Hand-over note: visit to the regional school equipment pools

The pools lend robot sets to schools, and their own technicians mend whatever comes back. They want a small two-axis robot arm for the classroom desk, with its own stand and two attachments: a tilting maze with a rolling ball, and a thrower for 40 mm table-tennis balls. Together the pools take 5,000 sets a year.

What it must do
- Swing at least 80° either way from upright, in two directions square to each other.
- Hold an attachment of 0.17 kg, counted at its mounting face, straight out for as long as the lesson needs.
- Throw the ball at least half a metre along the desk.
- Stand loose on the desk without lifting its edge while it moves.
- Take orders from the pupil's computer with no cable on the desk. Run 2.5 hours on a charge, and recharge overnight from the 5 V Micro-B chargers that the schools own.

Attachments
- Pupils change them without tools. They stay on under a 20 N straight pull, but come away when knocked, before anything breaks.
- Pupils also build their own from toy building beams. The pin holes for these are fixed: 4.8 mm on an 8 mm grid, counterbored 6.2 mm by 0.8 mm, with the catching edge 7 mm below the surface.

Limits
- Shelf space: 220 mm across and 300 mm high, arm upright, maze on. Loose attachments go in a tray 450 mm long.
- The whole set weighs no more than 800 g, since children carry it.
- Classrooms run from 0 to 35 °C, stores from 0 to 45 °C.
- It will be knocked off 0.7 m desks and should survive.

Repair
- A technician changes any motor or the power source within 20 minutes, with hand tools, and cannot plug anything in wrongly.

**Design reasoning**

**What the lessons ask of the arm**

The worst steady load is the arm straight out with 0.17 kg at its end. The worst moving load is a quick start or stop, which tries to lift the stand. The worst shock is a hand stopping a joint, or a fall. Repair decides how the pieces are joined: screws and plugs, no glued housings.

**1. Two crossed level axes**

A turntable with one tilting joint could also aim the maze anywhere. To change the direction of tilt near level, though, it would have to spin the maze, and the ball with it. Two level axes, square to each other, tilt it directly. Axes that cross in one point would put both motor cases in the same place, or need a frame round them, so Y lies 47 mm above X. Each axis swings 90° either way.

**2. A motor for the load**

- At X, arm level: payload 0.17 × 9.81 × 0.106 = 0.177 N m; upper link, about 0.135 kg at 77 mm, 0.102 N m; bracket 0.006 N m. Total 0.285 N m.
- A micro hobby servo stalls at about 0.2 N m, so it cannot hold this.
- The chosen Dynamixel AX-12A gives 0.28 N m for long holding, just short of this, and 1.39 N m at stall on 11.1 V. It has its gears, position sensor and bus electronics in the case.
- Y carries less than half of X's load and uses the same servo, so the pool stocks one spare.

There is no brake. A pupil can turn the joints by hand, but the arm may sink when power goes.

**3. A double U that holds each servo on both sides**

The bracket is two U shapes back to back, a quarter turn apart, in PC-ABS for toughness. One cheek is screwed to the servo's horn by four M2 screws on an 8 mm radius: 1.39 / (4 × 0.008) = 43 N each at stall. The other cheek turns on an acetal bush. When one joint stalls, it twists the other sideways; the cheeks, 45.5 mm apart at mid-thickness, turn that into 1.39 / 0.0455 = 31 N a side. On the horn alone, the servo's small output bearing would take the whole twist.

The cheeks end in a round of about 12 mm radius. Each housing stops 13 mm or more short of its axis, so the bracket clears it through the whole swing.

**4. A joint face that lets go**

A bayonet would hold until something broke, and screws need a tool. Each face therefore has eight 6 × 8 mm magnets behind 1.2 mm of plastic, with alternating poles, and four blades beside four slots. Any two faces join, in any quarter turn. Magnets take the pull, estimated at 35 N and still to be tested. Blades take the twist: 1.39 / (4 × 0.0215) = 16 N each. A steel disc sits behind the centre.

No current crosses these faces. The battery in the stand would have added weight low down, but would have needed contacts that pupils pull apart and touch.

**5. Stacking the lower housing**

From the joint face up come the connector's screw heads (to 16.4 mm), the board (20 mm), the padded battery (37 to 55 mm) and the servo (from 56.5 mm). That puts X at 95 mm. The bulb is 86 mm wide round the board and battery, then narrows to a 38 × 44 mm neck for the bracket to pass.

A one-piece bulb could not leave its mould core, so both housings are split into halves. The board lies level and reaches the lit button in front and the switch and charging socket behind.

**6. Power for the lesson**

Three lithium-polymer cells give 11.1 V × 1 Ah = 11.1 Wh. Over 2.5 h that allows an average of 4.4 W. Two cells would fall below the servo's 9 V. Charging at 0.25 A takes four hours plus the final taper. The pack has a thermistor, as such cells must not be charged when too cold or hot.

Both servos stalled draw 12.6 V / 4.3 ohm = 2.9 A, under their 3 A fuse; the controller cuts them after 0.5 s over 2 A. One servo stalled alone draws only about 1.5 A and would go on pressing on a caught finger. The controller therefore also lets go of any axis that lags behind its ordered angle; how much lag it allows has to be set by test.

One three-wire lead runs inside to the X servo. A second loops outside the bracket to Y. The battery plug has 3 mm pitch and the servo plugs 2.5 mm, so neither enters the other's socket.

**7. A stand that stays down**

On a foot as wide as the housing (43 mm radius), a quick start would tip the arm: the weight would hold with at most 0.675 × 9.81 × 0.043 = 0.28 N m, against the 0.37 N m worked out below. The stand is 189 mm across, a ribbed 2.2 mm ABS dome with a soft TPE rim.

The controller limits each axis to 3,400 deg/s² (59 rad/s²). Starting upright with 0.17 kg, the overturning moment is 0.135 × 4.6 × 0.20 + 0.17 × 6.3 × 0.23 = 0.37 N m. Arm and stand, about 0.505 kg, and the payload hold it down with 0.675 × 9.81 × 0.094 = 0.62 N m. Braking while the arm leans over takes up more of this, as its weight then pulls the same way. There is no ballast, so a sudden blocked stop can still lift the rim. The pools have yet to be asked whether it may; if not, the stand needs ballast or the arm a lower top speed. Letting go of the blocked axis ends the push, and tests must show that a block at full speed never tips the arm over. If one does, the top speed must come down, but the throw needs at least 1.5 / 0.417 = 3.6 rad/s (206 deg/s).

**8. Attachments on a common base**

A mount with the joint face carries a plate with 48 beam holes. Maze and thrower each snap in with eight split pegs, so a broken one is replaced without its base.

The maze is 92 mm square, with lanes on a 9 mm pitch for a 6 mm ball.

The thrower is a springy polycarbonate blade with its ring 340 mm from the root. At 327 deg/s the ball, 0.417 m from Y, moves at 5.7 × 0.417 = 2.4 m/s. Released level from 0.58 m, it needs only 1.5 m/s to travel half a metre. A longer blade would throw faster but use up the tray.

**Making 5,000 sets a year**

- Stand, housings, connectors and their covers, mounts, plates, maze and holder: injection-moulded ABS, with draft along the pull. Maze and holder need slides for their pegs.
- Bracket: moulded PC-ABS with two slides.
- Button: moulded translucent white PC. Bush: moulded acetal. Rim: TPE moulded onto the stand.
- Blade: die-cut from 1.5 mm PC sheet, then bowed, which avoids a long thin moulding.
- Centre disc: stamped steel, zinc plated. Battery pads: die-cut foam.
- Board: FR4, assembled with bought switches and sockets; its chips, lights and fuses are still to be laid out.
- Bought: servos, battery, magnets, plugs, balls, screws and nuts.

**Assembly**

1. Load each connector with magnets and disc; screw on its cover.
2. Press the nuts into the servo flanges.
3. Build the upper link round its servo, with the outer lead plugged in before closing.
4. Lay button, connector, board, battery and X servo into the lower front half.
5. Fit the bracket to X, then the upper link to the bracket, each with four horn screws and a bush.
6. Plug in the leads, battery last. Close the back with four screws.
7. Try the outer lead at the four extreme poses.

For a new battery, four screws free the back half while the arm stays on. A servo takes eleven.

**Check against the brief**

- Swing of 80°: met, 90° either way on both axes.
- 0.17 kg held straight out: missed, narrowly at the pack's 11.1 V, where 0.285 N m is needed and 0.28 N m is there for long holding; clearly toward the end of a charge, where 0.3 × 9.6 / 12 = 0.24 N m is left. An attachment whose weight lies further out adds to the load. X needs a stronger servo, one that holds at least 0.4 N m for long at 12 V: 0.285 × 12 / 9.6 = 0.36 N m, and a tenth more for the estimated weights. Its size, weight, stall torque and current have to be checked against housing, bracket, plugs, fuse and run time, and the pools may need a second spare.
- Half-metre throw: to be tested; calculated with room to spare at 327 deg/s, but with none left if the top speed has to come down to 206 deg/s.
- Stand stays down: to be tested. Within the ramp one axis takes 0.37 of 0.62 N m when it starts upright, and more when it brakes leaning over; a blocked stop can still lift the rim, but must not tip the arm over.
- No cable on the desk: missed so far. The arm is to take its orders by radio, but its radio controller is still to be chosen; so is the radio at the pupil's computer, which is not part of this set. The two must suit each other, the controller has to share 40 mA at 3.3 V with the lights and the servo bus, and its aerial needs a place clear of the battery.
- 2.5 h running: to be tested. The sum has no reserve for an ageing pack, so the average draw in a lesson has to be worked out first, and a larger pack chosen if it comes near 4.4 W.
- Overnight charging, Micro-B: missed so far, though calculated at four hours plus the taper. The charging circuit has to be worked out: it must step the 5 V up for three cells and stop when the thermistor reads too cold or too hot.
- Attachments changed without tools: met, only magnets hold them on.
- 20 N pull, release when knocked: to be tested.
- Beam holes: met, 48 on each base, drawn 4.8 mm wide at the catching edge and 0.15 mm wider near the top for draft, on an 8 mm grid, counterbored 6.2 by 0.8 mm, with the catching edge 7 mm down.
- Shelf, 220 mm across and 300 mm high: met, 189 mm across and about 255 mm high with the ball in the maze.
- Tray of 450 mm: met, thrower about 386 mm long.
- Set under 800 g: not shown yet. The estimate is 715 g with the AX-12A at X, which leaves 85 g for the stronger servo's extra weight, the board's missing parts and any larger pack or ballast; it has to be added up again once they are chosen.
- Use at 0 to 35 °C, storage at 0 to 45 °C: to be tested, chiefly servo heat at the top end.
- Fall from 0.7 m: to be tested.
- Repair in 20 minutes: to be tested. Nothing plugged in wrongly: met with the AX-12A at both joints, as the 3 mm and 2.5 mm plugs cannot be swapped between battery and servos, all are keyed, and either socket of a servo will do.
- Making: not costed.

The model below still has the AX-12A at X. No set should go to a pool until the stronger servo and the board's circuits are in, and tests show that a blocked axis lets go, that the rim stays down while the arm moves freely and that no block tips it over.

design.py (build123d, millimetres) builds the pieces and their assembly, and ends with product, the parts list, where each made piece names the folder of its shop programs. Its other words: bodies: what moves as one, the first standing still; joins: how the copies of a body hold; joints: a tree, each at 0 in the pose drawn; lifts_off: kept on by its weight, or free to be pulled out; followers: pushed along until they touch; cables: drawn only; order: each copy with the way it comes from, and how far; show: about six seconds of the product at work; beside: lies by the product; yearly: how many are made in a year; spec: the ratings, loads, sizes and flows of such a product; drives: what moves each axis; tools: tool points with their payload. Part 1 of 2:

FILE: design.py
"""Fable Joint: a two-axis classroom robot module on its stand, carrying the maze; its ball thrower stands beside it."""
import functools
import math

from build123d import *


FACE_Z = 26  # the stand's connector face over the floor
LOWER_AXIS = 95  # lower connector face to the X axis
AXIS_GAP = 47  # X axis to Y axis
UPPER_AXIS = 59  # Y axis to the upper connector face
SWING = 90  # each axis, either way from upright
X_ANGLE = 14.5
Y_ANGLE = 51
THROWER_AT, THROWER_TURN = (-175, 60), 200  # the second accessory and its ball wait on the table, out of the arm's reach
THROW_BALL_AT = (130, 80)

# Moulding
WALL = 2.2
RIB = 1.3
DRAFT = 1
RIB_DRAFT = 0.6
LEAD_IN = 0.4

# Fable magnetic connector: genderless, four blade-and-slot pairs. Its face lies on z = 0, the blades point to -z.
FACE_R = 35
SKIN = 2
BLADE_W = 7.2
BLADE_H = 9.8
BLADE_TAPER = 6  # degrees, on the blade's back and outer end
BLADE_PLAY = 0.15  # each side
NOSE_R = 10.5  # the flat centre
NOSE_TAPER = 9
SLOT_H = 10.2
BACK_Z = SLOT_H + SKIN
MAGNET_D, MAGNET_H = 6, 8
MAGNET_R, MAGNET_SPREAD = 27, 8.2  # pairs on the diagonals, poles alternating
POCKET_FLOOR = 1.2
POCKET_PLAY = 0.25  # over the magnets, so that the cover seats on its bosses
DISC_D, DISC_T = 10, 2
OVER_MAGNET, OVER_DISC = (POCKET_FLOOR + h + POCKET_PLAY for h in (MAGNET_H, DISC_T))
BOSS_XY = 13
PLATE_R = 32.5
FLANGE_R = 34.2
KEY_X, KEY_W, KEY_R = 4.5, 3, 32.9  # keyways in the flange
RETAINER_R, RETAINER_T = 31.5, 1.8
SEAT_Z = BACK_Z + RETAINER_T

# Thread-forming screw 2.9 x 9.5 and its holes
PILOT_D, BOSS_D, SCREW_HOLE_D, RECESS_D = 2.3, 6, 3.2, 6

# Stand: (radius, depth under the connector face)
STAND_R = 93
STAND_COLLAR, COLLAR_BLEND = (37.3, 13.2), 4
STAND_SHOULDER, SHOULDER_BLEND = (88.5, 15.8), 10
STAND_RIBS, STAND_RINGS = 12, (41, 66)
RIM_R, RIM_H, RIM_SOLE = 94.5, 3.5, 1.2
RIM_LAND = 0.4  # bare edge of the stand inside the rim, on which the overmould's core shuts

# Shells. Rows: height over the face, half width at the seam, half depth at the crown, x and y of the crease.
LOWER_ROWS = ((0, 35, 35, 24.7, 24.7), (7.5, 36.3, 36.3, 25.7, 25.7), (15, 38.4, 38.4, 27.1, 27.1), (22.5, 41, 41, 29, 29),
              (30, 42.8, 42.8, 30.3, 30.3), (37.5, 42.8, 42.9, 30.3, 30.7), (45, 41, 41.4, 29.4, 30.7), (52.5, 37, 38, 27.6, 29.8),
              (60, 31.8, 33.6, 25, 28), (67.5, 25.8, 28.6, 22, 25.6), (75, 20.4, 24.1, 19.2, 23.1), (82, 19.1, 22.2, 18.3, 22))
UPPER_ROWS = ((0, 35, 35, 24.7, 24.7), (6.5, 36.2, 36.2, 25.6, 25.6), (13, 37.4, 37.4, 26.4, 26.4), (19.5, 37, 37.2, 26.5, 26.9),
              (26, 33.6, 34.6, 25.2, 26.6), (32.5, 27.8, 30, 22.6, 25), (39, 21.2, 24.6, 19.5, 23.1), (45.5, 19.1, 22.2, 18.3, 22))
SEAM_LAP, SEAM_PLAY = 1.3, 0.2  # the stepped lip
SEAM_DRAFT = 1.6  # the neck's flat sides leave the seam with draft
LEDGE_START, GROOVE_PLAY = 10, 0.3  # the connector's groove begins this far from the seam
CRUSH_X, CRUSH_D, CRUSH = (10, 22), 0.9, 0.1  # ribs in that groove, which the closing halves crush on the flange
LOWER_SCREW = (29, 44, 28.5)  # x and height of the shell screws, y of their pilot holes' floor
UPPER_SCREW = (24, 22, 25.2)
WELL_SEAT, WELL_WALL = 10, 1.7  # the screw wells reach past the seam
PLUG_NOTCH = (22, 7)  # in the neck, over the servo's sockets
FAR = 50  # a reach beyond every shell wall

# Pulse button: the middle of its stroke, about the button's centre
PULSE = ((-10.4, 0), (-3.6, 0), (-2.6, 7), (0, 7), (0, -7), (2.6, -7), (3.6, 0), (10.4, 0))
PULSE_W, PULSE_PLAY, PULSE_PROUD = 1.4, 0.15, 1
PULSE_ROOT = 35  # it starts behind the flange
BUTTON_FLANGE = (26, 17.4, 1.6)
BUTTON_SOCKET_D, BUTTON_SOCKET_H, STEM_GAP, STEM_PLAY = 6.4, 2.5, 0.1, 0.15

# Main board and what stands on it
BOARD_Z, BOARD_T, BOARD_R, BOARD_FRONT, BOARD_BACK = 20, 1.6, 37.3, -30.5, 35.3
BOARD_TOP = BOARD_Z + BOARD_T
FIN_X, FIN_KEY_Y, FIN_GRIP, BOARD_NOTCH_W = 18.3, 29, 3.5, 2
BOARD_END_PLAY, BOARD_SLOT_PLAY = 0.2, 0.3
TACT_AT, TACT_H, TACT_REACH, TACT_D, TACT_TRAVEL = (0, -27.6), 4, 8.35, 3.5, 0.25
TACT_PINS, TACT_PEGS = ((-2.25, 0), (2.25, 0)), ((-3.5, 2.5), (3.5, 2.5))
BUTTON_Z = BOARD_TOP + TACT_H
BUTTON_TRAVEL = STEM_GAP + TACT_TRAVEL
SLIDE_AT, SLIDE_H, SLIDE_TRAVEL = (-7, 33), 2.2, 2
SLIDE_PINS, SLIDE_PEGS = ((-2, 0), (0, 0), (2, 0)), ((-4.1, 0), (4.1, 0))
USB_AT, USB_W, USB_H = (7, 32.6), 7.5, 2.5  # USB Micro-B receptacle
USB_PEGS, USB_LEGS = ((-2.5, -1.46), (2.5, -1.46)), ((-3.5, 1.24), (3.5, 1.24))
PANEL_Y, PANEL_T, PANEL_SIZE = 37, 1.5, (29, 10)  # the sunk port panel takes a Micro-B plug's 10.6 x 8.5 grip
PANEL_Z = BOARD_TOP + USB_H / 2
WIRE_D, WIRE_PITCH = 1.3, 2.5
WIRES = (-WIRE_PITCH, 0, WIRE_PITCH)
PLUG_W, PLUG_T, PLUG_H = 8.6, 3.6, 7.5  # three-way crimp housing, 2.5 mm pitch
SOCKET_SIZE, SOCKET_FLOOR, PLUG_GRIP = (9.9, 4.9, 6), 1.5, 0.05  # the body is drawn centred on its pins
BATTERY_SOCKET_AT, BUS_SOCKET_AT = (22, -7.5), (-22, 12)
POWER_PITCH = 3  # the battery's plug is a Molex Micro-Fit 3.0, which enters no servo socket
POWER_PINS, POWER_PEGS = (-POWER_PITCH, 0, POWER_PITCH), ((-1.96, -6), (-1.96, 6))
POWER_SOCKET_SIZE, POWER_FLOOR = (9.65, 4.4, 9.9), 3.3
POWER_PLUG_SIZE, POWER_NOSE = (9.85, 4.2, 14), (8.9, 3)

# Battery and its cradle
BATTERY_SIZE, BATTERY_Z = (34, 52, 15.5), 38.5
LEAD_LOOP_R, LEAD_LOOP_Z = 8.5, BATTERY_Z + 13  # the pack's lead rises in a loop beside it, so that its plug lifts clear of the socket
PAD_SIZE, PAD_CORNER, PAD_SQUEEZE = (30, 48, 2), 3, 0.65
END_PAD_SIZE, END_PAD_SQUEEZE = (30, 13, 3), 0.9
CRADLE_X, CRADLE_GRIP, SIDE_GRIP = (4, 12), 8.5, 12  # the ribs at each end; how far they and the flat side walls reach along the pack

# AX-12A servo: its axis is y, the horn at -y
SERVO_HALF, SERVO_BODY_W, SERVO_TOP, SERVO_BOTTOM = 16, 24.6, 11.5, -38.5
SERVO_FLANGE_T, SERVO_COVER_Y, SERVO_COVER_W = 4.5, 19, 19.6
SERVO_HOLE_X, SERVO_HOLE_Z = 13.5, (-6.5, -14.5, -22.5, -30.5)
SERVO_SCREW_Z, SERVO_SCREW_Y, SERVO_BOSS_D = SERVO_HOLE_Z[2], 23, 6.6
NUT_Y, NUT_AF, NUT_GRIP = 14.2, 4, 0.06  # the nuts are pressed home in the flanges' slots and stay there
SERVO_SOCKET_X, SERVO_SOCKET_Z, SERVO_SOCKET_Y = 5.2, -16.5, 9.5
HORN_D, HORN_Y, HORN_T, HORN_CIRCLE_R = 22, 21, 4.7, 8
M2_HOLE_D, M2_HEAD_ROOM = 2.3, 4.3

# Bracket and idler bush
CHEEK_W, CHEEK_T, CHEEK_HOLE_D = 24, 3.5, 8.3
CHEEK_Y = HORN_Y + CHEEK_T
HORN_SCREW_Y = CHEEK_Y - 1.5  # the heads lie flush
WEB_Z, WEB_BLEND = 21.3, 4.5
BUSH_D, BUSH_CAP_D, BUSH_CAP_T, BUSH_PLAY, BUSH_SINK, BUSH_SEAT_Y = 8, 10, 1.4, 0.4, 1, 23.5

# Accessory mount and its peg plate
MOUNT_R, MOUNT_H, MOUNT_LAND = 37.3, 16, 1.5
MOUNT_GROOVE = (3.7, 35.35, 1.4)  # the narrow groove over each blade: x, distance of its floor from the axis, width
PEG_PLATE_TOP, PEG_PLATE_T = 18.5, 3.3
# Every hole is a LEGO Technic pin hole: 4.8 on an 8 grid, counterbored 6.2 x 0.8, with the latching edge 7 down and room for the lip under it
PEG_PITCH, PEG_HOLE_D, PEG_COLLAR_D, PEG_COLLAR_H, PEG_LATCH, PEG_FIELD_R = 8, 4.8, 6.2, 0.8, 7, 31
PEG_PLATE_UNDER = PEG_PLATE_TOP - PEG_LATCH
PEG_SLEEVE_D, PEG_CORE_D, KEEPER_D = 7.4, 3.2, 1.6  # the block round the holes, its coring, and the studs over the magnets
PEG_D, PEG_L, PEG_ROOT = 4.7, 8.1, 0.5  # split pegs of the accessories, in two rows of four
PEG_LEG, PEG_SLIT, PEG_BARB, PEG_HOLD = 1.3, 1.3, 0.35, 75  # the sprung leg, and the angle of its barb's holding face
PEG_PLAY = 0.15  # between the latching edge and the barb's foot
PEG_ROW = [(k - 1.5) * PEG_PITCH for k in range(4)]

# Maze. Walls run between the points of its grid.
MAZE_CELLS, MAZE_PITCH, MAZE_H, MAZE_FLOOR, MAZE_WALL, MAZE_BORDER = 10, 9, 9, 3.2, 1.2, 2
MAZE_SIZE = MAZE_CELLS * MAZE_PITCH + MAZE_BORDER
MAZE_ACROSS = ((9, 4, 10), (8, 2, 8), (7, 1, 2), (7, 5, 6), (7, 8, 9), (6, 2, 5), (6, 6, 7), (5, 0, 3), (5, 7, 8),
               (4, 1, 2), (4, 4, 9), (3, 1, 4), (3, 6, 7), (2, 3, 6), (1, 1, 2), (1, 5, 9))  # row, from, to
MAZE_ALONG = ((1, 1, 2), (1, 3, 4), (1, 6.2, 9), (2, 6, 7), (3, 0, 2), (3, 4.2, 5), (3, 8, 10), (4, 3, 6), (4, 7, 8),
              (5, 6, 7), (6, 2, 3), (6, 6, 7), (7, 5, 6), (8, 1, 4), (8, 7, 8), (9, 4, 7))  # column, from, to
MAZE_TRAPS, TRAP_D, TRAP_DEPTH = ((2.3, 9.45), (5, 5.35), (4.7, 3.55)), 9, 1.6
MAZE_GOAL, GOAL_D, GOAL_BORE, GOAL_H = (9.5, 9.5), 8.4, 6.5, 4.5  # the ring that ends the last lane
GOAL_MOUTH, GOAL_DEPTH = 6.4, 0.8  # it opens toward the lane, and the ball drops into its sunk floor
MAZE_PEG_SPAN = 7 * PEG_PITCH
STEEL_BALL_D, BALL_LANE = 6, (4, 4, 9)

# Thrower: a long springy blade, wide at the root and bowed backward, with a ring at its tip that the ball sits in
ARM_T, ARM_ROOT_W, ARM_NECK_W = 1.5, 56, 20
ARM_TAPER, ARM_BLEND = (135, 180), 15  # from and to, along the blade
ARM_BOW_START, ARM_BOW_R, ARM_BOW = 40, 720, 21
RING_AT, RING_D, RING_HOLE_D = 340, 50, 37
HOLDER_W, HOLDER_H, HOLDER_T, HOLDER_LIP = 60, 20, 2.5, 2.2
FOOT_T, FOOT_TOE, HOLDER_PEG_SPAN = 3, (25, 17), 5 * PEG_PITCH
GUSSETS, ARM_SCREW, ARM_BOSS_L = (-8, 0, 8), (15, 10), 10.5  # the screws' place across and along the blade
THROW_BALL_D = 40

UP = (Align.CENTER, Align.CENTER, Align.MIN)
DOWN = (Align.CENTER, Align.CENTER, Align.MAX)
ACROSS = Plane((0, 0, 0), x_dir=(-1, 0, 0), z_dir=(0, 1, 0))  # looks along a half shell's pull; its y is the height
FACE_END = Plane((0, 0, 0.05), z_dir=(0, -math.sin(math.radians(RIB_DRAFT)), 1))  # a half shell's rim, drafted toward its crown


def slope(degrees):
    return math.tan(math.radians(degrees))


def post(d, root, tip, draft=RIB_DRAFT):
    """A drafted round post on z, d across at its tip."""
    with BuildPart() as part:
        with BuildSketch(Plane.XZ):
            Polygon((0, root), (d / 2 + abs(tip - root) * slope(draft), root), (d / 2, tip), (0, tip), align=None)
        revolve()
    return part.part


def turned(*profile):
    """A body of revolution about z from (radius, z) points."""
    with BuildPart() as part:
        with BuildSketch(Plane.XZ):
            Polygon(*profile, align=None)
        revolve()
    return part.part


def bore(d, floor, mouth, draft=RIB_DRAFT):
    """A round hole on z, d across at half its depth, with a lead-in at its mouth."""
    lead = math.copysign(LEAD_IN, mouth - floor)
    lean = (abs(mouth - floor) - LEAD_IN) / 2 * slope(draft)
    return turned((0, floor), (d / 2 - lean, floor), (d / 2 + lean, mouth - lead), (d / 2 + lean + 2 * LEAD_IN, mouth + lead), (0, mouth + lead))


# ---------------------------------------------------------------- magnetic connector

MAGNETS = [(MAGNET_R * math.cos(a), MAGNET_R * math.sin(a))
           for a in (math.radians(45 + 90 * pair + side * MAGNET_SPREAD) for pair in range(4) for side in (-1, 1))]
BOSSES = [(sx * BOSS_XY, sy * BOSS_XY) for sx in (-1, 1) for sy in (-1, 1)]


def tooth(start, end, grow, reach):
    """The front blade's form between two heights over the face, grown all round; its flat side lies on x = 0."""
    with BuildPart() as part:
        for h in (start, end):
            flat, back = h * slope(DRAFT) - grow, BLADE_W - h * slope(BLADE_TAPER) + grow
            nose, tail = NOSE_R + h * slope(NOSE_TAPER) - grow, reach - h * slope(BLADE_TAPER)
            with BuildSketch(Plane.XY.offset(-h)) as outline:
                Polygon((flat, -tail), (back, -tail), (back, -nose), (flat, -nose), align=None)
                fillet(outline.vertices().group_by(Axis.Y)[-1].sort_by(Axis.X)[-1], 4 + grow)
        loft(ruled=True)
    return part.part


def slot(start, end, grow=0.0):
    """The front slot: the mating blade's room."""
    return Rot(0, 180, 0) * tooth(start, end, grow + BLADE_PLAY / 2, FAR)


def connector(body, room, blade_r, roof_z=BACK_Z, boss_z=BACK_Z):
    """Hollows a round body by its room, and gives its face the blades, slots, magnet pockets and screw bosses. The slots' walls end at roof_z."""
    magnet_top = POCKET_FLOOR + MAGNET_H
    disc_top = POCKET_FLOOR + DISC_T + 1.5
    with BuildPart() as blades:
        with PolarLocations(0, 4):
            add(tooth(0, BLADE_H, -BLADE_PLAY / 2, FAR))
        add(turned((0, 0), (blade_r, 0), (blade_r - BLADE_H * slope(BLADE_TAPER), -BLADE_H), (0, -BLADE_H)), mode=Mode.INTERSECT)
    with BuildPart() as hollow:
        add(room)
        with PolarLocations(0, 4):
            add(slot(0, roof_z, SKIN), mode=Mode.SUBTRACT)
        with Locations(*MAGNETS):
            add(post(MAGNET_D + 2.6, 0, magnet_top), mode=Mode.SUBTRACT)
        with Locations(*BOSSES):
            add(post(BOSS_D, 0, boss_z), mode=Mode.SUBTRACT)
        add(post(DISC_D + 3, 0, disc_top), mode=Mode.SUBTRACT)
    with BuildPart() as part:
        add(body)
        add(blades.part)
        add(hollow.part, mode=Mode.SUBTRACT)
        with PolarLocations(0, 4):
            add(slot(-1, SLOT_H), mode=Mode.SUBTRACT)
        with PolarLocations(0, 4):
            add(tooth(-WALL - 0.1, BLADE_H - SKIN, -SKIN - BLADE_PLAY / 2, blade_r - SKIN - 0.5), mode=Mode.SUBTRACT)  # the blades are cored
        with Locations(*MAGNETS):
            add(bore(MAGNET_D + 0.2, POCKET_FLOOR, magnet_top), mode=Mode.SUBTRACT)
        with Locations(*BOSSES):
            add(bore(PILOT_D, SKIN, boss_z), mode=Mode.SUBTRACT)
        add(bore(DISC_D + 0.2, POCKET_FLOOR, disc_top), mode=Mode.SUBTRACT)
    return part.part


def make_connector_plate():
    lean = BACK_Z * slope(DRAFT)
    body = turned((0, 0), (PLATE_R, 0), (PLATE_R + lean, SLOT_H), (FLANGE_R, SLOT_H), (FLANGE_R, BACK_Z), (0, BACK_Z))
    room = turned((0, SKIN), (PLATE_R - SKIN, SKIN), (PLATE_R - SKIN + lean, BACK_Z), (0, BACK_Z))
    with BuildPart() as plate:
        add(connector(body, room, PLATE_R))
        with BuildSketch(Plane.XY.offset(SLOT_H)):
            with PolarLocations(0, 4):
                with Locations((KEY_X, -KEY_R)):
                    Rectangle(KEY_W, 3, align=(Align.CENTER, Align.MAX))
        extrude(amount=SKIN, mode=Mode.SUBTRACT)
    return plate.part


def make_magnet_retainer():
    with BuildPart() as retainer:
        with BuildSketch(Plane.XY.offset(BACK_Z)):
            Circle(RETAINER_R)
            with Locations(*BOSSES):
                Circle(SCREW_HOLE_D / 2, mode=Mode.SUBTRACT)
        extrude(amount=RETAINER_T)
        with Locations(*MAGNETS):  # pins keep the magnets and the centre disc in their pockets
            add(post(2.6, BACK_Z, OVER_MAGNET))
        add(post(3.4, BACK_Z, OVER_DISC))
    return retainer.part


def make_centre_disc():
    with BuildPart() as disc:
        Cylinder(DISC_D / 2, DISC_T, align=UP)
    return disc.part


# ---------------------------------------------------------------- stand (drawn face down, like every connector)

def stand_dome(inset):
    """The stand's outer form, or with an inset the room under it."""
    edge_z, floor_z = FACE_Z - RIM_H, FACE_Z - RIM_SOLE
    with BuildPart() as dome:
        with BuildSketch(Plane.XZ) as profile:
            Polygon((-FAR, 0), (FACE_R, 0), STAND_COLLAR, STAND_SHOULDER, (STAND_R, edge_z), (STAND_R, FAR), (-FAR, FAR), align=None)
            for corner, blend in ((STAND_COLLAR, COLLAR_BLEND), (STAND_SHOULDER, SHOULDER_BLEND)):
                fillet(profile.vertices().sort_by_distance(corner)[0], blend)
            if inset:
                offset(amount=-inset, kind=Kind.INTERSECTION)
            Rectangle(2 * STAND_R, floor_z, align=(Align.MIN, Align.MIN), mode=Mode.INTERSECT)
        revolve()
    return dome.part


def make_stand():
    rib_z = FACE_Z - RIM_H - 0.2
    lean = (rib_z - BACK_Z) * slope(DRAFT)
    with BuildPart() as spoke:
        with BuildSketch(Plane.YZ.offset(STAND_RINGS[0])):
            Polygon((-RIB / 2 - lean, BACK_Z), (RIB / 2 + lean, BACK_Z), (RIB / 2, rib_z), (-RIB / 2, rib_z), align=None)
        extrude(amount=STAND_R - STAND_RINGS[0])
    with BuildPart() as room:
        add(stand_dome(WALL))
        for r in STAND_RINGS:
            add(turned((r - RIB / 2 - lean, BACK_Z), (r + RIB / 2 + lean, BACK_Z), (r + RIB / 2, rib_z), (r - RIB / 2, rib_z)), mode=Mode.SUBTRACT)
        with PolarLocations(0, STAND_RIBS, start_angle=15):
            add(spoke.part, mode=Mode.SUBTRACT)
    return connector(stand_dome(0), room.part, FACE_R)


def make_stand_rim():
    inner = STAND_R - WALL + RIM_LAND  # it is moulded under and outside the stand's edge only, so the core draws straight out
    with BuildPart() as rim:
        with BuildSketch(Plane.XZ) as profile:
            Polygon((inner + 0.1, 0), (RIM_R, 0), (RIM_R, RIM_H), (STAND_R - 1, RIM_H), (inner, RIM_SOLE + 0.1), align=None)
            fillet(profile.vertices().group_by(Axis.X)[-1], 0.5)
        revolve()
        add(STAND * make_stand(), mode=Mode.SUBTRACT)
    return rim.part


# ---------------------------------------------------------------- shells (each half bulges toward +y)

def bow(start, end, lean):
    """A round arc that leaves its chord by lean (radians), as a cubic."""
    start, end = Vector(start), Vector(end)
    handle = (end - start) / (3 * math.cos(lean / 2) ** 2)
    Bezier(start, start + handle.rotate(Axis.Z, -math.degrees(lean)), end - handle.rotate(Axis.Z, math.degrees(lean)), end)


def inset_rows(rows, inset):
    """The rows of a surface that lies inset under the skin, and runs a little past both open ends."""
    moved = []
    for k, (z, a, b, x, y) in enumerate(rows):
        below, above = rows[max(k - 1, 0)], rows[min(k + 1, len(rows) - 1)]
        da, db, dx, dy = ((v - u) / (above[0] - below[0]) for u, v in zip(below[1:], above[1:]))
        side, crown = 2 * math.atan2(a - x, y), 2 * math.atan2(b - y, x)
        in_x = math.hypot(1, dx * math.cos(side) + dy * math.sin(side)) / (math.cos(side) + math.sin(side))
        in_y = math.hypot(1, dy * math.cos(crown) + dx * math.sin(crown)) / (math.cos(crown) + math.sin(crown))
        past = 0.2 * abs(inset) * ((k == len(rows) - 1) - (k == 0))
        moved.append((z + past, a - inset * math.hypot(1, da), b - inset * math.hypot(1, db), x - inset * in_x, y - inset * in_y))
    return moved


@functools.cache
def bulb(rows, inset=0.0):
    """Half a bulb, round at the face and square at the neck. It reaches past the seam, for the lip."""
    lap = SEAM_LAP + 0.2 + 0.2 * abs(inset)
    with BuildPart() as part:
        for z, a, b, x, y in inset_rows(rows, inset):
            with BuildSketch(Plane.XY.offset(z)):
                with BuildLine():
                    side = math.atan2(a - x, y + lap)
                    side -= max(0, math.radians(SEAM_DRAFT) - side / 8)
                    bow((a, -lap), (x, y), side)
                    bow((x, y), (-x, y), 2 * math.atan2(b - y, x))
                    bow((-x, y), (-a, -lap), side)
                    Line((-a, -lap), (a, -lap))
                make_face()
        loft()
    return part.part


def along_pull(shape, *places):
    """Copies of a shape drawn on z, laid along a half shell's pull at (x, height)."""
    return [Pos(x, 0, z) * ACROSS.location * shape for x, z in places]


def pair(x, z):
    return (-x, z), (x, z)


def fins(x, *profile):
    """Two drafted ribs at +x and -x, from an outline of (y, height) points."""
    tip = min(y for y, _ in profile)
    root = RIB / 2 + (FAR - tip) * slope(RIB_DRAFT)
    with BuildPart() as part:
        with BuildSketch(Plane.YZ):
            Polygon(*profile, align=None)
        extrude(amount=FAR, both=True)
        with BuildSketch():
            with Locations((-x, 0), (x, 0)):
                Polygon((-RIB / 2, tip), (RIB / 2, tip), (root, FAR), (-root, FAR), align=None)
        extrude(amount=2 * FAR, mode=Mode.INTERSECT)
    return part.part


def screw_well(grow=0.0, root=FAR):
    """The recess of a shell screw, drawn on z; grown, the tube round it."""
    return post(RECESS_D + 2 * grow, root, -WELL_SEAT - grow, DRAFT)


def rim_notch(turn):
    """Where a mating blade shows in a half shell's rim: at its crown (turn 0) or beside its seam (turn 90)."""
    foot = BLADE_W + 2 * BLADE_PLAY + slope(BLADE_TAPER)
    head = foot - (SLOT_H + 1) * slope(BLADE_TAPER)
    with BuildPart() as notch:
        with BuildSketch(Plane.XZ.rotated((0, 0, turn)).offset(-PLATE_R + 1)):
            Polygon((0, -1), (foot, -1), (head, SLOT_H), (0, SLOT_H + head * slope(3) * (turn > 0)), align=None)
        extrude(amount=-FAR)
    return notch.part


def neck_end(rows):
    """The plane in which a half shell's neck ends."""
    top, _, crown, _, _ = rows[-1]
    return Plane((0, crown, top - 0.05), z_dir=(0, -slope(RIB_DRAFT), 1))  # level but for its draft


def screw_holes(axis_z, screw, back):
    """Counterbores, wells and holes that are reached from outside a half shell."""
    servo_screws = pair(SERVO_HOLE_X, axis_z + SERVO_SCREW_Z)
    with BuildPart() as cuts:
        add(along_pull(post(M2_HEAD_ROOM, FAR, SERVO_SCREW_Y), *servo_screws))
        add(along_pull(post(M2_HOLE_D, SERVO_SCREW_Y, SERVO_HALF), *servo_screws))
        if back:
            add(along_pull(screw_well(), *pair(*screw[:2])))
            add(along_pull(post(SCREW_HOLE_D, -WELL_SEAT, -WELL_SEAT - WELL_WALL), *pair(*screw[:2])))
    return cuts.part


def crush_ribs():
    """Beads on the groove's lower ledge press the connector's flange against the upper one; two ribs across the groove centre it; a wedge keys it."""
    r, key_y = CRUSH_D / 2, KEY_R + 0.2
    with BuildPart() as ribs:
        add(fins(CRUSH_X[1], (SERVO_HALF, SLOT_H - 1), (FAR, SLOT_H - 1), (FAR, BACK_Z + 0.5), (SERVO_HALF, BACK_Z + 0.5)))
        Cylinder(FLANGE_R - CRUSH / 4, FAR, mode=Mode.SUBTRACT)
        for x in CRUSH_X:
            tip = math.sqrt((PLATE_R + 0.6) ** 2 - x ** 2)
            add(along_pull(turned((0, tip), (0.2, tip), (r, tip + 0.5), (r + 0.06, tip + 6), (0, tip + 6)), *pair(x, SLOT_H + CRUSH - r)))
        with BuildSketch(Plane.XY.offset(SLOT_H - 1)):
            with Locations((-KEY_X, key_y)):
                half = KEY_W / 2
                Polygon((0.2 - half, 0), (half - 0.2, 0), (half, 0.4), (half + 0.05, 5), (-half - 0.05, 5), (-half, 0.4), align=None)
        extrude(amount=SKIN + 2)
    return ribs.part


def half_shell(rows, axis_z, screw, back, inside=()):
    """What all four halves share: wall, lip, connector groove, servo seats and screw fittings. The back half has the wells."""
    top, screws = rows[-1][0], pair(*screw[:2])
    boss_z, seat_z = axis_z + SERVO_SCREW_Z, axis_z + SERVO_HOLE_Z[3] - 1
    ledge_r, taper = PLATE_R + 0.4, (FAR - PLATE_R) * slope(2 * DRAFT)
    with BuildPart() as fittings:
        for near, way in ((SLOT_H - GROOVE_PLAY, -1), (BACK_Z + 0.05, 1)):  # the groove that traps the connector's flange
            add(turned((ledge_r, near), (FAR, near - way * taper), (FAR, near + way * (RIB + taper)), (ledge_r, near + way * RIB)))
        split(bisect_by=ACROSS.offset(LEDGE_START))
        add(crush_ribs())
        with BuildSketch(Plane.YZ):  # the deck that closes the neck round the servo
            Polygon((SERVO_HALF, top - 1.5), (FAR, top - 2.3), (FAR, top), (SERVO_HALF, top), align=None)
        extrude(amount=FAR, both=True)
        with BuildSketch(Plane.XY.offset(top)):
            Rectangle(SERVO_COVER_W + 0.6, 2 * SERVO_COVER_Y + 0.4)
        extrude(amount=-3, mode=Mode.SUBTRACT)
        add(along_pull(post(SERVO_BOSS_D, FAR, SERVO_HALF), *pair(SERVO_HOLE_X, boss_z)))
        add(fins(SERVO_HOLE_X, (SERVO_HALF, seat_z), (FAR, seat_z - 1), (FAR, boss_z - 1), (SERVO_HALF, boss_z - 2)))
        add(along_pull(screw_well(WELL_WALL) if back else post(BOSS_D, FAR, WELL_SEAT + WELL_WALL), *screws))
        for shape in inside:
            add(shape)
        add(bulb(rows, WALL / 4), mode=Mode.INTERSECT)
        split(bisect_by=ACROSS)
    with BuildPart() as lip:  # the back half's tongue, or the front half's rebate
        play = 0 if back else SEAM_PLAY
        with Locations((0, 0, SEAT_Z + 1 - play)):
            Box(2 * FAR, 2 * (SEAM_LAP + play), top - SEAT_Z - 4 + 2 * play, align=UP)
        add(bulb(rows, WALL / 2 + SEAM_PLAY / 2 - play), mode=Mode.INTERSECT)
    with BuildPart() as seam:
        Box(2 * FAR, 5, 4 * FAR, align=(Align.CENTER, Align.MAX, Align.CENTER))
        add(lip.part, mode=Mode.SUBTRACT if back else Mode.ADD)
    with BuildPart() as shell:
        add(bulb(rows))
        add(bulb(rows, WALL), mode=Mode.SUBTRACT)
        add(fittings.part)
        add(seam.part, mode=Mode.SUBTRACT)
        if back:
            add(along_pull(screw_well(WELL_WALL, 3), *screws))
            with BuildSketch(ACROSS.offset(SERVO_HALF)):
                with Locations((0, top)):
                    RectangleRounded(PLUG_NOTCH[0], 2 * PLUG_NOTCH[1], 1)
            extrude(amount=FAR, mode=Mode.SUBTRACT)
        else:
            add(along_pull(bore(PILOT_D, screw[2], WELL_SEAT + WELL_WALL), *screws), mode=Mode.SUBTRACT)
        add(screw_holes(axis_z, screw, back), mode=Mode.SUBTRACT)
        add([rim_notch(0), rim_notch(90)], mode=Mode.SUBTRACT)
        split(bisect_by=neck_end(rows), keep=Keep.BOTTOM)
        split(bisect_by=FACE_END)
    return shell.part


def lower_fins():
    """Slotted fins that hold the board's edge and lie flat along the battery's sides, and the cradle for its padded ends."""
    tip, under, over = FIN_KEY_Y - FIN_GRIP, BOARD_Z, BOARD_TOP + BOARD_SLOT_PLAY
    shelf = BATTERY_Z - PAD_SIZE[2] + PAD_SQUEEZE
    roof = BATTERY_Z + BATTERY_SIZE[2] + PAD_SIZE[2] - PAD_SQUEEZE
    end = BATTERY_SIZE[1] / 2 + END_PAD_SIZE[2] - END_PAD_SQUEEZE
    mouth, reach = (BATTERY_SIZE[1] / 2 - grip for grip in (CRADLE_GRIP, SIDE_GRIP))
    side = fins(FIN_X, (FAR, under - 4), (tip, under - 2.4), (tip, under - 0.5), (tip + 0.7, under), (FIN_KEY_Y, under), (FIN_KEY_Y, over),
                (tip + 0.7, over), (tip, over + 0.5), (tip, shelf - 4), (reach, shelf + 2), (reach, roof - 3), (FAR, roof - 2))
    ends = [fins(x, (FAR, shelf - 2.7), (mouth, shelf - 2.2), (mouth, shelf - 0.9), (mouth + 2, shelf - 0.1), (end, shelf), (end, roof),
                 (mouth + 2, roof + 0.1), (mouth, roof + 0.9), (mouth, roof + 2.3), (FAR, roof + 4)) for x in CRADLE_X]
    return side, *ends


def pulse(width, draft=0.0):
    """The pulse line, width wide at its root, drawn along the pull."""
    with BuildPart() as part:
        for (x0, z0), (x1, z1) in zip(PULSE, PULSE[1:]):
            with BuildSketch(ACROSS.offset(PULSE_ROOT)):
                with Locations(((x0 + x1) / 2, BUTTON_Z + (z0 + z1) / 2)):
                    SlotCenterToCenter(math.hypot(x1 - x0, z1 - z0), width, rotation=math.degrees(math.atan2(z1 - z0, x1 - x0)))
            extrude(amount=FAR - PULSE_ROOT, taper=draft)
    return part.part


def port_panel(grow, floor):
    with BuildPart() as part:
        with BuildSketch(ACROSS.offset(floor)):
            with Locations((0, PANEL_Z)):
                RectangleRounded(PANEL_SIZE[0] + 2 * grow, PANEL_SIZE[1] + 2 * grow, 2 + grow)
        extrude(amount=FAR - floor, taper=-DRAFT)
    return part.part


def port_openings():
    with BuildPart() as cuts:
        add(port_panel(0, PANEL_Y))
        with BuildSketch(ACROSS.offset(PANEL_Y)):
            with Locations((-USB_AT[0], PANEL_Z)):
                RectangleRounded(USB_W + 0.8, USB_H + 0.8, 0.6)
            with Locations((-SLIDE_AT[0], BOARD_TOP + SLIDE_H)):
                RectangleRounded(3 + SLIDE_TRAVEL, 2.5, 0.4)
        extrude(amount=-PANEL_T)
    return cuts.part


def make_lower_front_shell():
    with BuildPart() as shell:
        add(half_shell(LOWER_ROWS, LOWER_AXIS, LOWER_SCREW, False, lower_fins()))
        add(pulse(PULSE_W + 2 * PULSE_PLAY), mode=Mode.SUBTRACT)
    return shell.part


def make_lower_back_shell():
    with BuildPart() as shell:
        add(half_shell(LOWER_ROWS, LOWER_AXIS, LOWER_SCREW, True, (*lower_fins(), port_panel(PANEL_T, PANEL_Y - PANEL_T))))
        add(port_openings(), mode=Mode.SUBTRACT)
    return shell.part


def make_upper_horn_shell():
    return half_shell(UPPER_ROWS, UPPER_AXIS, UPPER_SCREW, False)


def make_upper_idler_shell():
    return half_shell(UPPER_ROWS, UPPER_AXIS, UPPER_SCREW, True)


def button_outline():
    with BuildPart() as part:
        with BuildSketch(ACROSS.offset(FIN_KEY_Y - 5)):
            with Locations((0, BUTTON_Z)):
                RectangleRounded(*BUTTON_FLANGE[:2], 5)
        extrude(amount=FAR)
    return part.part


def make_pulse_button():
    """A light guide, trapped between the wall and the switch: the pulse stands on a flange, and a socket behind it takes the stem."""
    floor = -TACT_AT[1] + TACT_REACH + STEM_GAP
    with BuildPart() as mark:
        add(pulse(PULSE_W, RIB_DRAFT))
        add(bulb(LOWER_ROWS, -PULSE_PROUD), mode=Mode.INTERSECT)
    with BuildPart() as socket:
        add(along_pull(post(BUTTON_SOCKET_D, FAR, floor - BUTTON_SOCKET_H), (0, BUTTON_Z)))
        add(bulb(LOWER_ROWS, WALL + 0.8), mode=Mode.INTERSECT)
    with BuildPart() as button:
        add(button_outline())
        add(bulb(LOWER_ROWS, WALL + 0.05), mode=Mode.INTERSECT)
        add(mark.part)
        add(bulb(LOWER_ROWS, WALL + BUTTON_FLANGE[2]), mode=Mode.SUBTRACT)
        add(socket.part)
        add(along_pull(bore(TACT_D + 2 * STEM_PLAY, floor, floor - BUTTON_SOCKET_H, draft=0), (0, BUTTON_Z)), mode=Mode.SUBTRACT)
    return button.part


# ---------------------------------------------------------------- bracket and idler bush

UPPER_FORK = Location((0, 0, AXIS_GAP)) * Rot(0, 0, -90) * Rot(0, 180, 0)  # the second U: upside down and a quarter turned


def fork_room():
    """The room between one U's cheeks, drafted both ways from its middle."""
    with BuildPart() as room:
        with BuildSketch(Plane.YZ):
            with Locations((0, WEB_Z)):
                RectangleRounded(2 * HORN_Y, 2 * FAR, WEB_BLEND, align=(Align.CENTER, Align.MAX))
        extrude(amount=FAR, both=True, taper=-RIB_DRAFT)
    return room.part


def make_bracket():
    crown = CHEEK_Y * slope(DRAFT)
    with BuildPart() as fork:
        with BuildSketch(Plane.YZ) as profile:
            web = WEB_Z + CHEEK_T
            Polygon((-CHEEK_Y, -FAR), (CHEEK_Y, -FAR), (CHEEK_Y, web - crown / 2), (0, web), (-CHEEK_Y, web - crown / 2), align=None)
            fillet(profile.vertices().group_by(Axis.Y)[1], WEB_BLEND + CHEEK_T)
        extrude(amount=CHEEK_W, both=True)
        with BuildSketch(Plane.XZ):
            with Locations((0, FAR / 2)):
                SlotCenterToCenter(FAR, CHEEK_W + crown, rotation=90)
        extrude(amount=CHEEK_Y + 1, both=True, taper=RIB_DRAFT, mode=Mode.INTERSECT)
        add(fork_room(), mode=Mode.SUBTRACT)
        with Locations(ACROSS, Plane.XZ):
            add(bore(CHEEK_HOLE_D, HORN_Y, CHEEK_Y), mode=Mode.SUBTRACT)
        with Locations(Plane.XZ), PolarLocations(HORN_CIRCLE_R, 4):
            add(post(M2_HOLE_D, CHEEK_Y, HORN_Y), mode=Mode.SUBTRACT)
            add(post(M2_HEAD_ROOM, CHEEK_Y, HORN_SCREW_Y), mode=Mode.SUBTRACT)
    with BuildPart() as bracket:
        add(fork.part)
        add(UPPER_FORK * fork.part)
    return bracket.part


def make_idler_bush():
    """z is the distance from the servo's middle. The screw clamps the bush to the case; the cheek turns on it."""
    foot, cap = SERVO_COVER_Y - BUSH_SINK, CHEEK_Y + BUSH_PLAY
    with BuildPart() as bush:
        add(turned((1.6, foot), (BUSH_D / 2 - LEAD_IN, foot), (BUSH_D / 2, foot + LEAD_IN), (BUSH_D / 2, cap), (BUSH_CAP_D / 2, cap),
                   (BUSH_CAP_D / 2, cap + BUSH_CAP_T), (3, cap + BUSH_CAP_T), (2.95, BUSH_SEAT_Y), (1.7, BUSH_SEAT_Y)))
        fillet(bush.edges().group_by(Axis.Z)[-1].sort_by(SortBy.RADIUS)[-1], 0.5)
    return bush.part


# ---------------------------------------------------------------- accessories

def make_accessory_mount():
    flare = (MOUNT_R - FACE_R) / MOUNT_H
    body = turned((0, 0), (FACE_R, 0), (MOUNT_R - MOUNT_LAND * slope(DRAFT), MOUNT_H - MOUNT_LAND), (MOUNT_R, MOUNT_H), (0, MOUNT_H))
    room = turned((0, SKIN), (FACE_R - SKIN + flare * SKIN, SKIN), (MOUNT_R - SKIN, MOUNT_H), (0, MOUNT_H))
    groove_x, groove_floor, groove_w = MOUNT_GROOVE
    with BuildPart() as mount:
        add(connector(body, room, FACE_R, SLOT_H, PEG_PLATE_UNDER))  # the slots are open at the top, to make room for the pins
        with BuildSketch(Plane.XY.offset(SLOT_H)):
            with PolarLocations(0, 4):
                with Locations((groove_x, -groove_floor)):
                    Rectangle(groove_w, 3, align=(Align.CENTER, Align.MAX))
        extrude(amount=-SLOT_H, taper=-2 * DRAFT, mode=Mode.SUBTRACT)
    return mount.part


def peg_holes():
    """The whole grid, but for the four places that the screws take."""
    grid = [(k - 3.5) * PEG_PITCH for k in range(8)]
    return [(x, y) for x in grid for y in grid if math.hypot(x, y) < PEG_FIELD_R and min(math.dist((x, y), p) for p in BOSSES) > PEG_PITCH / 2]


def peg_cores():
    """Where the block is cored from below: amid four holes, and clear of the screws."""
    grid = [(k - 3) * PEG_PITCH for k in range(7)]
    return [(x, y) for x in grid for y in grid if math.hypot(abs(x) + PEG_PITCH / 2, abs(y) + PEG_PITCH / 2) < PEG_FIELD_R
            and min(math.dist((x, y), p) for p in BOSSES) > PEG_PITCH * 0.7]


def make_peg_plate():
    deck, ledge, step = PEG_PLATE_TOP - PEG_PLATE_T, MOUNT_H + 0.2, PEG_PLATE_TOP - PEG_COLLAR_H
    spigot_r, r = MOUNT_R - SKIN - 0.3, PEG_HOLE_D / 2
    lean = PEG_LATCH * slope(RIB_DRAFT)
    hole = turned((0, PEG_PLATE_UNDER), (r, PEG_PLATE_UNDER), (r + lean, step - 0.2), (r + lean + 0.2, step), (PEG_COLLAR_D / 2, step),
                  (PEG_COLLAR_D / 2 + 0.02, PEG_PLATE_TOP), (0, PEG_PLATE_TOP))
    with BuildPart() as plate:
        add(turned((0, deck), (spigot_r - LEAD_IN, deck), (spigot_r, ledge), (MOUNT_R, ledge), (MOUNT_R - 0.05, PEG_PLATE_TOP), (0, PEG_PLATE_TOP)))
        fillet(plate.edges().group_by(Axis.Z)[-1], 0.6)
        for columns, rows in ((3, 7), (5, 5), (7, 3)):
            with BuildSketch(Plane.XY.offset(PEG_PLATE_UNDER)):
                RectangleRounded(columns * PEG_PITCH + PEG_SLEEVE_D, rows * PEG_PITCH + PEG_SLEEVE_D, PEG_SLEEVE_D / 2)
            extrude(amount=deck - PEG_PLATE_UNDER, taper=-DRAFT)
        with PolarLocations(0, 4):  # studs between the holes keep the magnets and the centre disc in their pockets
            with Locations((2 * PEG_PITCH, 2.5 * PEG_PITCH), (2.5 * PEG_PITCH, 2 * PEG_PITCH)):
                add(post(KEEPER_D, PEG_PLATE_UNDER, OVER_MAGNET))
        with PolarLocations(PEG_PITCH / 2, 2):
            add(post(KEEPER_D, PEG_PLATE_UNDER, OVER_DISC))
        with Locations(*BOSSES):
            add(post(RECESS_D, PEG_PLATE_TOP, SEAT_Z), mode=Mode.SUBTRACT)
            add(post(SCREW_HOLE_D, SEAT_Z, PEG_PLATE_UNDER), mode=Mode.SUBTRACT)
        with Locations(*peg_holes()):
            add(hole, mode=Mode.SUBTRACT)
        with Locations(*peg_cores()):
            add(post(PEG_CORE_D, PEG_PLATE_UNDER, MOUNT_H), mode=Mode.SUBTRACT)
    return plate.part


def peg():
    """A split peg that hangs from z = 0. Its stout leg takes the side loads; the sprung one, toward +x, has the barb.
    Eight barbs go in with about 30 N and hold 60 N or more, so the magnets let go first."""
    catch = PEG_LATCH + PEG_PLAY
    r = PEG_D / 2 - catch * slope(RIB_DRAFT)
    out = PEG_HOLE_D / 2 + PEG_BARB - r
    with BuildPart() as barb:
        for depth, shift, radius in ((catch, 0, r - 0.02), (catch + out * slope(90 - PEG_HOLD), out, r - 0.02), (PEG_L, 0, r - 0.12)):
            with BuildSketch(Plane.XY.offset(-depth)):
                with Locations((shift, 0)):
                    Circle(radius)
        loft(ruled=True)
    with BuildPart() as part:
        add(turned((0, 0.5), (PEG_D / 2 + PEG_ROOT, 0.5), (PEG_D / 2 + PEG_ROOT, 0.1), (PEG_D / 2, -PEG_ROOT), (r, -catch), (r - 0.1, -PEG_L), (0, -PEG_L)))
        add(barb.part)
        with BuildSketch(Plane.XZ) as slit:
            outer, lean = PEG_D / 2 - PEG_LEG, PEG_L * slope(RIB_DRAFT)
            Polygon((outer, 0), (outer - PEG_SLIT, 0), (outer - PEG_SLIT - lean, -PEG_L), (outer + lean, -PEG_L), align=None)
            fillet(slit.vertices().group_by(Axis.Y)[-1], 0.4)
        extrude(amount=PEG_D, both=True, mode=Mode.SUBTRACT)
    return part.part


def sole(span, side):
    """An accessory's underside outboard of its pegs."""
    return Plane((side * (span / 2 - PEG_D), 0, 0), z_dir=(-side * slope(RIB_DRAFT), 0, 1))  # drafted for the steel that forms the barbs


def pegged(body, span):
    """A body that stands on z = 0, with two rows of pegs under it."""
    with BuildPart() as part:
        add(body)
        for side in (-1, 1):
            split(bisect_by=sole(span, side))
        with PolarLocations(span / 2, 2):
            with Locations(*[(0, y) for y in PEG_ROW]):
                add(peg())
    return part.part


def on_grid(column, row):
    return (column - MAZE_CELLS / 2) * MAZE_PITCH, (row - MAZE_CELLS / 2) * MAZE_PITCH


def make_maze_tray():
    runs = [(on_grid(a, row), on_grid(b, row)) for row, a, b in MAZE_ACROSS] + [(on_grid(column, a), on_grid(column, b)) for column, a, b in MAZE_ALONG]
    field = MAZE_SIZE - 2 * MAZE_BORDER
    with BuildPart() as lanes:
        with BuildSketch(Plane.XY.offset(MAZE_H)):
            Rectangle(field, field)
        extrude(amount=MAZE_FLOOR - MAZE_H, taper=DRAFT)
        with Locations(*[on_grid(*trap) for trap in MAZE_TRAPS]):
            add(post(TRAP_D, MAZE_FLOOR, MAZE_FLOOR - TRAP_DEPTH))
        with BuildSketch(Plane.XY.offset(MAZE_H)):
            Rectangle(field, field)
        extrude(amount=-MAZE_H, taper=DRAFT, mode=Mode.INTERSECT)
        for (x0, y0), (x1, y1) in runs:
            with BuildSketch(Plane.XY.offset(MAZE_H)):
                with Locations(((x0 + x1) / 2, (y0 + y1) / 2)):
                    Rectangle(x1 - x0 + MAZE_WALL, y1 - y0 + MAZE_WALL)
            extrude(amount=-MAZE_H, taper=-DRAFT, mode=Mode.SUBTRACT)
    with BuildPart() as goal:
        add(post(GOAL_D, MAZE_FLOOR, MAZE_FLOOR + GOAL_H))
        with BuildSketch(Plane.XY.offset(MAZE_FLOOR)):
            Rectangle(GOAL_D, GOAL_MOUTH, align=(Align.MAX, Align.CENTER))
        extrude(amount=GOAL_H, taper=-RIB_DRAFT, mode=Mode.SUBTRACT)
    with BuildPart() as tray:
        with BuildSketch():
            RectangleRounded(MAZE_SIZE + 0.2, MAZE_SIZE + 0.2, 0.6)
        extrude(amount=MAZE_H, taper=DRAFT)
        add(lanes.part, mode=Mode.SUBTRACT)
        add(Pos(*on_grid(*MAZE_GOAL)) * goal.part)
        with Locations(on_grid(*MAZE_GOAL)):
            add(post(GOAL_BORE, MAZE_H, MAZE_FLOOR - GOAL_DEPTH), mode=Mode.SUBTRACT)
    return pegged(tray.part, MAZE_PEG_SPAN)


def make_arm_holder():
    """A pegged foot with a ribbed upright; the blade lies between two lips on its +x face."""
    face, back, half = -ARM_T / 2, -ARM_T / 2 - HOLDER_T, HOLDER_W / 2
    toe_x, toe_y = FOOT_TOE
    along_x = Plane.YZ.offset(face)
    screws = [(y, FOOT_T + z) for y, z in pair(*ARM_SCREW)]
    with BuildPart() as holder:
        with BuildSketch(Plane.XZ):
            Polygon((-toe_x, 0), (toe_x, 0), (toe_x, FOOT_T - 0.4), (face, FOOT_T), (-toe_x, FOOT_T - 0.4), align=None)
        extrude(amount=half, both=True)
        with BuildSketch() as plan:
            Polygon(*[(x, side * y) for side in (1, -1) for x, y in ((toe_x, toe_y), (HOLDER_T, half), (back, half), (-toe_x, toe_y))[::side]], align=None)
            fillet(plan.vertices().filter_by_position(Axis.Y, -toe_y, toe_y), 3)
        extrude(amount=FOOT_T, mode=Mode.INTERSECT)
        with BuildSketch(along_x):
            Rectangle(HOLDER_W, HOLDER_H, align=(Align.CENTER, Align.MIN))
        extrude(amount=-HOLDER_T)
        with BuildSketch(along_x):
            Rectangle(HOLDER_W, HOLDER_H, align=(Align.CENTER, Align.MIN))
            Rectangle(ARM_ROOT_W + 0.4, HOLDER_H, align=(Align.CENTER, Align.MIN), mode=Mode.SUBTRACT)
        extrude(amount=HOLDER_LIP)
        for y in GUSSETS:
            with BuildPart(mode=Mode.PRIVATE) as gusset:
                with BuildSketch(Plane.XY.offset(1)):
                    Polygon((back, y - 0.9), (back, y + 0.9), (2 - toe_x, y + RIB / 2), (2 - toe_x, y - RIB / 2), align=None)
                extrude(amount=HOLDER_H, dir=(0, 0, 1))
                split(bisect_by=Plane((back, 0, HOLDER_H - 1), z_dir=(FOOT_T + 1 - HOLDER_H, 0, toe_x + back - 2)), keep=Keep.BOTTOM)
            add(gusset.part)
        with Locations(along_x), Locations(*screws):
            add(post(BOSS_D, 0, -ARM_BOSS_L))
            add(bore(PILOT_D, 1.7 - ARM_BOSS_L, 0), mode=Mode.SUBTRACT)
    return pegged(holder.part, HOLDER_PEG_SPAN)


def arm_edge():
    """The flat blade's edge from the root to the ring: (distance along it, half width)."""
    flank = RING_AT - RING_D / 2 * slope(22.5)  # the ring meets the neck by a tangent at 45 degrees
    return [(0, ARM_ROOT_W / 2), (ARM_TAPER[0], ARM_ROOT_W / 2), (ARM_TAPER[1], ARM_NECK_W / 2), (flank - (RING_D - ARM_NECK_W) / 2, ARM_NECK_W / 2), (flank, RING_D / 2)]


def on_arm(along):
    """The blade's middle plane at a distance from its root: x runs along the blade, and z leaves its hollow side."""
    bowed = min(max(along - ARM_BOW_START, 0), ARM_BOW_R * math.radians(ARM_BOW))
    turn = Pos(-ARM_BOW_R, 0, ARM_BOW_START) * Rot(0, -math.degrees(bowed / ARM_BOW_R), 0) * Pos(ARM_BOW_R, 0, along - ARM_BOW_START - bowed)
    return Plane(turn * Plane((0, 0, 0), x_dir=(0, 0, 1), z_dir=(-1, 0, 0)).location)


def make_throwing_arm():
    bow_end = ARM_BOW_START + ARM_BOW_R * math.radians(ARM_BOW)
    *stem, shoulder, _ = arm_edge()
    with BuildPart() as arm:
        with BuildSketch(Plane.XZ):
            with BuildLine():
                root, start, middle, end = ([(p.X, p.Z) for p in (on_arm(s).offset(side * ARM_T / 2).origin for side in (1, -1))]
                                            for s in (0, ARM_BOW_START, bow_end / 2, bow_end))
                Polyline(start[0], *root, start[1])
                for side in (0, 1):
                    ThreePointArc(start[side], middle[side], end[side])
                Line(*end)
            make_face()
        extrude(amount=ARM_ROOT_W / 2, both=True)
        with BuildSketch(Plane.YZ) as front:
            Polygon(*[(side * w, on_arm(s).origin.Z) for side in (1, -1) for s, w in (*stem, shoulder)[::side]], align=None)
            fillet([v for row in front.vertices().group_by(Axis.Y)[1:3] for v in row], ARM_BLEND)
            with Locations(*pair(*ARM_SCREW)):
                Circle(SCREW_HOLE_D / 2, mode=Mode.SUBTRACT)
        extrude(amount=2 * FAR, both=True, mode=Mode.INTERSECT)
        with BuildSketch(on_arm(RING_AT).offset(-ARM_T / 2)) as ring:
            corners = ((bow_end, ARM_NECK_W / 2), shoulder, (RING_AT - RING_D / 8 ** 0.5, RING_D / 8 ** 0.5))
            Polygon(*[(s - RING_AT, side * w) for side in (-1, 1) for s, w in corners[::-side]], align=None)
            fillet(ring.vertices().group_by(Axis.X)[1], ARM_BLEND)
            Circle(RING_D / 2)
            Circle(RING_HOLE_D / 2, mode=Mode.SUBTRACT)
        extrude(amount=ARM_T)
    return arm.part

# ---------------------------------------------------------------- board and battery

def board_holes():
    """(x, y, width, length) of the holes for the switches and sockets."""
    groups = ((TACT_AT, TACT_PINS, 1, 1), (TACT_AT, TACT_PEGS, 1.3, 1.3), (SLIDE_AT, SLIDE_PINS, 0.9, 0.9), (SLIDE_AT, SLIDE_PEGS, 1.5, 1.5),
              (USB_AT, USB_PEGS, 0.85, 0.85), (USB_AT, USB_LEGS, 0.6, 1.3),
              (BATTERY_SOCKET_AT, [(0, y) for y in POWER_PINS], 1.02, 1.02), (BATTERY_SOCKET_AT, POWER_PEGS, 1.27, 1.27),
              (BUS_SOCKET_AT, [(0, y) for y in WIRES], 0.85, 0.85))
    return [(x + dx, y + dy, w, h) for (x, y), pins, w, h in groups for dx, dy in pins]


def board_outline():
    with BuildSketch() as outline:
        Circle(BOARD_R)
        with Locations((0, BOARD_FRONT)):
            Rectangle(2 * FAR, BOARD_BACK - BOARD_FRONT, align=(Align.CENTER, Align.MIN), mode=Mode.INTERSECT)
        with GridLocations(2 * FIN_X, 2 * (FIN_KEY_Y - BOARD_END_PLAY + 5), 2, 2):
            RectangleRounded(BOARD_NOTCH_W, 10, 0.5, mode=Mode.SUBTRACT)
    return outline.sketch


def make_main_board():
    with BuildPart() as board:
        with BuildSketch():
            add(board_outline())
            for x, y, w, h in board_holes():
                with Locations((x, y)):
                    if w == h:
                        Circle(w / 2, mode=Mode.SUBTRACT)
                    else:
                        SlotOverall(h, w, rotation=90, mode=Mode.SUBTRACT)
        extrude(amount=BOARD_T)
    return board.part


def foam_pad(width, length, thickness):
    with BuildPart() as pad:
        with BuildSketch():
            RectangleRounded(width, length, PAD_CORNER)
        extrude(amount=thickness)
    return pad.part


def make_battery_pad():
    return foam_pad(*PAD_SIZE)


def make_battery_end_pad():
    return foam_pad(*END_PAD_SIZE)


# ---------------------------------------------------------------- bought parts

def make_servo_case():
    body_bottom, flange_top, cover_top = SERVO_BOTTOM + 4, -1, -12
    holes = [(side * SERVO_HOLE_X, z) for side in (-1, 1) for z in SERVO_HOLE_Z]
    with BuildPart() as case:
        with BuildSketch(Plane.XZ) as face:
            with Locations((0, SERVO_TOP)):
                Rectangle(SERVO_BODY_W, SERVO_TOP - body_bottom, align=(Align.CENTER, Align.MAX))
            fillet(face.vertices().group_by(Axis.Y)[-1], 4.5)
        extrude(amount=SERVO_HALF, both=True)
        fillet(case.faces().filter_by(Axis.Y).edges(), 0.8)
        for y in (-SERVO_HALF + SERVO_FLANGE_T, SERVO_HALF):
            with BuildSketch(Plane.XZ.offset(-y)) as flange:
                with Locations((0, flange_top)):
                    Rectangle(2 * SERVO_HALF, flange_top - SERVO_BOTTOM, align=(Align.CENTER, Align.MAX))
                chamfer(flange.vertices(), 1.2)
                with Locations(*holes):
                    Circle(1.1, mode=Mode.SUBTRACT)
            extrude(amount=SERVO_FLANGE_T)
        slot_end = SERVO_HOLE_X - NUT_AF / math.sqrt(3)  # nut slots: each ends where its nut is in line with the hole
        with Locations(*[(math.copysign(slot_end + 3, x), side * (NUT_Y - 0.85), z) for x, z in holes for side in (-1, 1)]):
            Box(6, 1.7, NUT_AF - NUT_GRIP, mode=Mode.SUBTRACT)
        with BuildSketch(Plane.XZ.offset(SERVO_HALF)):  # gear cover
            with Locations((0, cover_top)):
                RectangleRounded(SERVO_COVER_W, cover_top - body_bottom - 1, 2, align=(Align.CENTER, Align.MAX))
        extrude(amount=SERVO_COVER_Y - SERVO_HALF)
        with BuildSketch(Plane.XZ.offset(-SERVO_HALF)):  # idler boss
            Circle(8)
        extrude(amount=SERVO_HALF - SERVO_COVER_Y)
        with BuildSketch(Plane.XZ.offset(-SERVO_HALF)):  # motor cover
            with Locations((0, body_bottom + 1)):
                RectangleRounded(SERVO_COVER_W, 11, 2, align=(Align.CENTER, Align.MIN))
        extrude(amount=-2)
        add(along_pull(turned((0, 11), (1.5, 11), (1.5, SERVO_COVER_Y - BUSH_SINK), (BUSH_D / 2 + 0.05, SERVO_COVER_Y - BUSH_SINK),
                              (BUSH_D / 2 + 0.05, FAR), (0, FAR)), (0, 0)), mode=Mode.SUBTRACT)
        with Locations(*[(x, SERVO_SOCKET_Y, z) for x, z in pair(SERVO_SOCKET_X, SERVO_SOCKET_Z)]):
            Box(PLUG_W, 10, PLUG_T - PLUG_GRIP, align=(Align.CENTER, Align.MIN, Align.CENTER), mode=Mode.SUBTRACT)
        with BuildSketch(Plane.XZ.offset(SERVO_HALF)):  # output bush, and the heads of the case screws
            Circle(4.05)
        extrude(amount=-5, mode=Mode.SUBTRACT)
        with BuildSketch(Plane.XZ.offset(SERVO_HALF)):
            with Locations(*pair(9, SERVO_TOP - 3.5)):
                Circle(1.9)
                Circle(1.5, mode=Mode.SUBTRACT)
                Rectangle(1.8, 0.4)
                Rectangle(0.4, 1.8)
        extrude(amount=-0.8, mode=Mode.SUBTRACT)
        for y in (-6, 9):  # seams between the three shells of the case
            with BuildSketch(Plane.XZ.offset(-y)):
                Rectangle(FAR, 2 * FAR)
                offset(face.sketch, amount=-0.25, mode=Mode.SUBTRACT)
            extrude(amount=0.3, mode=Mode.SUBTRACT)
    return case.part


def make_servo_horn():
    back = HORN_Y - HORN_T
    with BuildPart() as horn:
        with BuildSketch(Plane.XZ.offset(back)):
            Circle(HORN_D / 2)
            with PolarLocations(HORN_CIRCLE_R, 4):
                Circle(1, mode=Mode.SUBTRACT)
        extrude(amount=HORN_T)
        with BuildSketch(Plane.XZ.offset(back)):
            Circle(4)
        extrude(amount=SERVO_HALF - 5 - back)
        with BuildSketch(Plane.XZ.offset(HORN_Y)):  # the horn's own screw lies sunk in its middle
            Circle(3.4)
            Circle(2.3, mode=Mode.SUBTRACT)
            Rectangle(2.6, 0.6)
            Rectangle(0.6, 2.6)
        extrude(amount=-1.5, mode=Mode.SUBTRACT)
    return horn.part


def pan_screw(d, length, head_d, head_h, point=0.0):
    with BuildPart() as screw:
        tip = (0.1 * d, -length) if point else (0.38 * d, -length)
        add(turned((0, -length), tip, (d / 2, (point or 0.12 * d) - length), (d / 2, 0), (head_d / 2, 0), (head_d / 2, head_h), (0, head_h)))
        fillet(screw.edges().group_by(Axis.Z)[-1], 0.5 * head_h)
        with BuildSketch(Plane.XY.offset(head_h)):
            Rectangle(0.55 * head_d, 0.14 * head_d)
            Rectangle(0.14 * head_d, 0.55 * head_d)
        extrude(amount=-0.55 * head_h, mode=Mode.SUBTRACT)
    return screw.part


def make_tapping_screw():
    return pan_screw(2.9, 9.5, 5.5, 2.4, point=2.3)


def make_horn_screw():
    return pan_screw(2, 6, 4, 1.6)


def make_servo_screw():
    return pan_screw(2, 12, 4, 1.6)


def make_idler_screw():
    return pan_screw(3, 10, 5.6, 2.4)
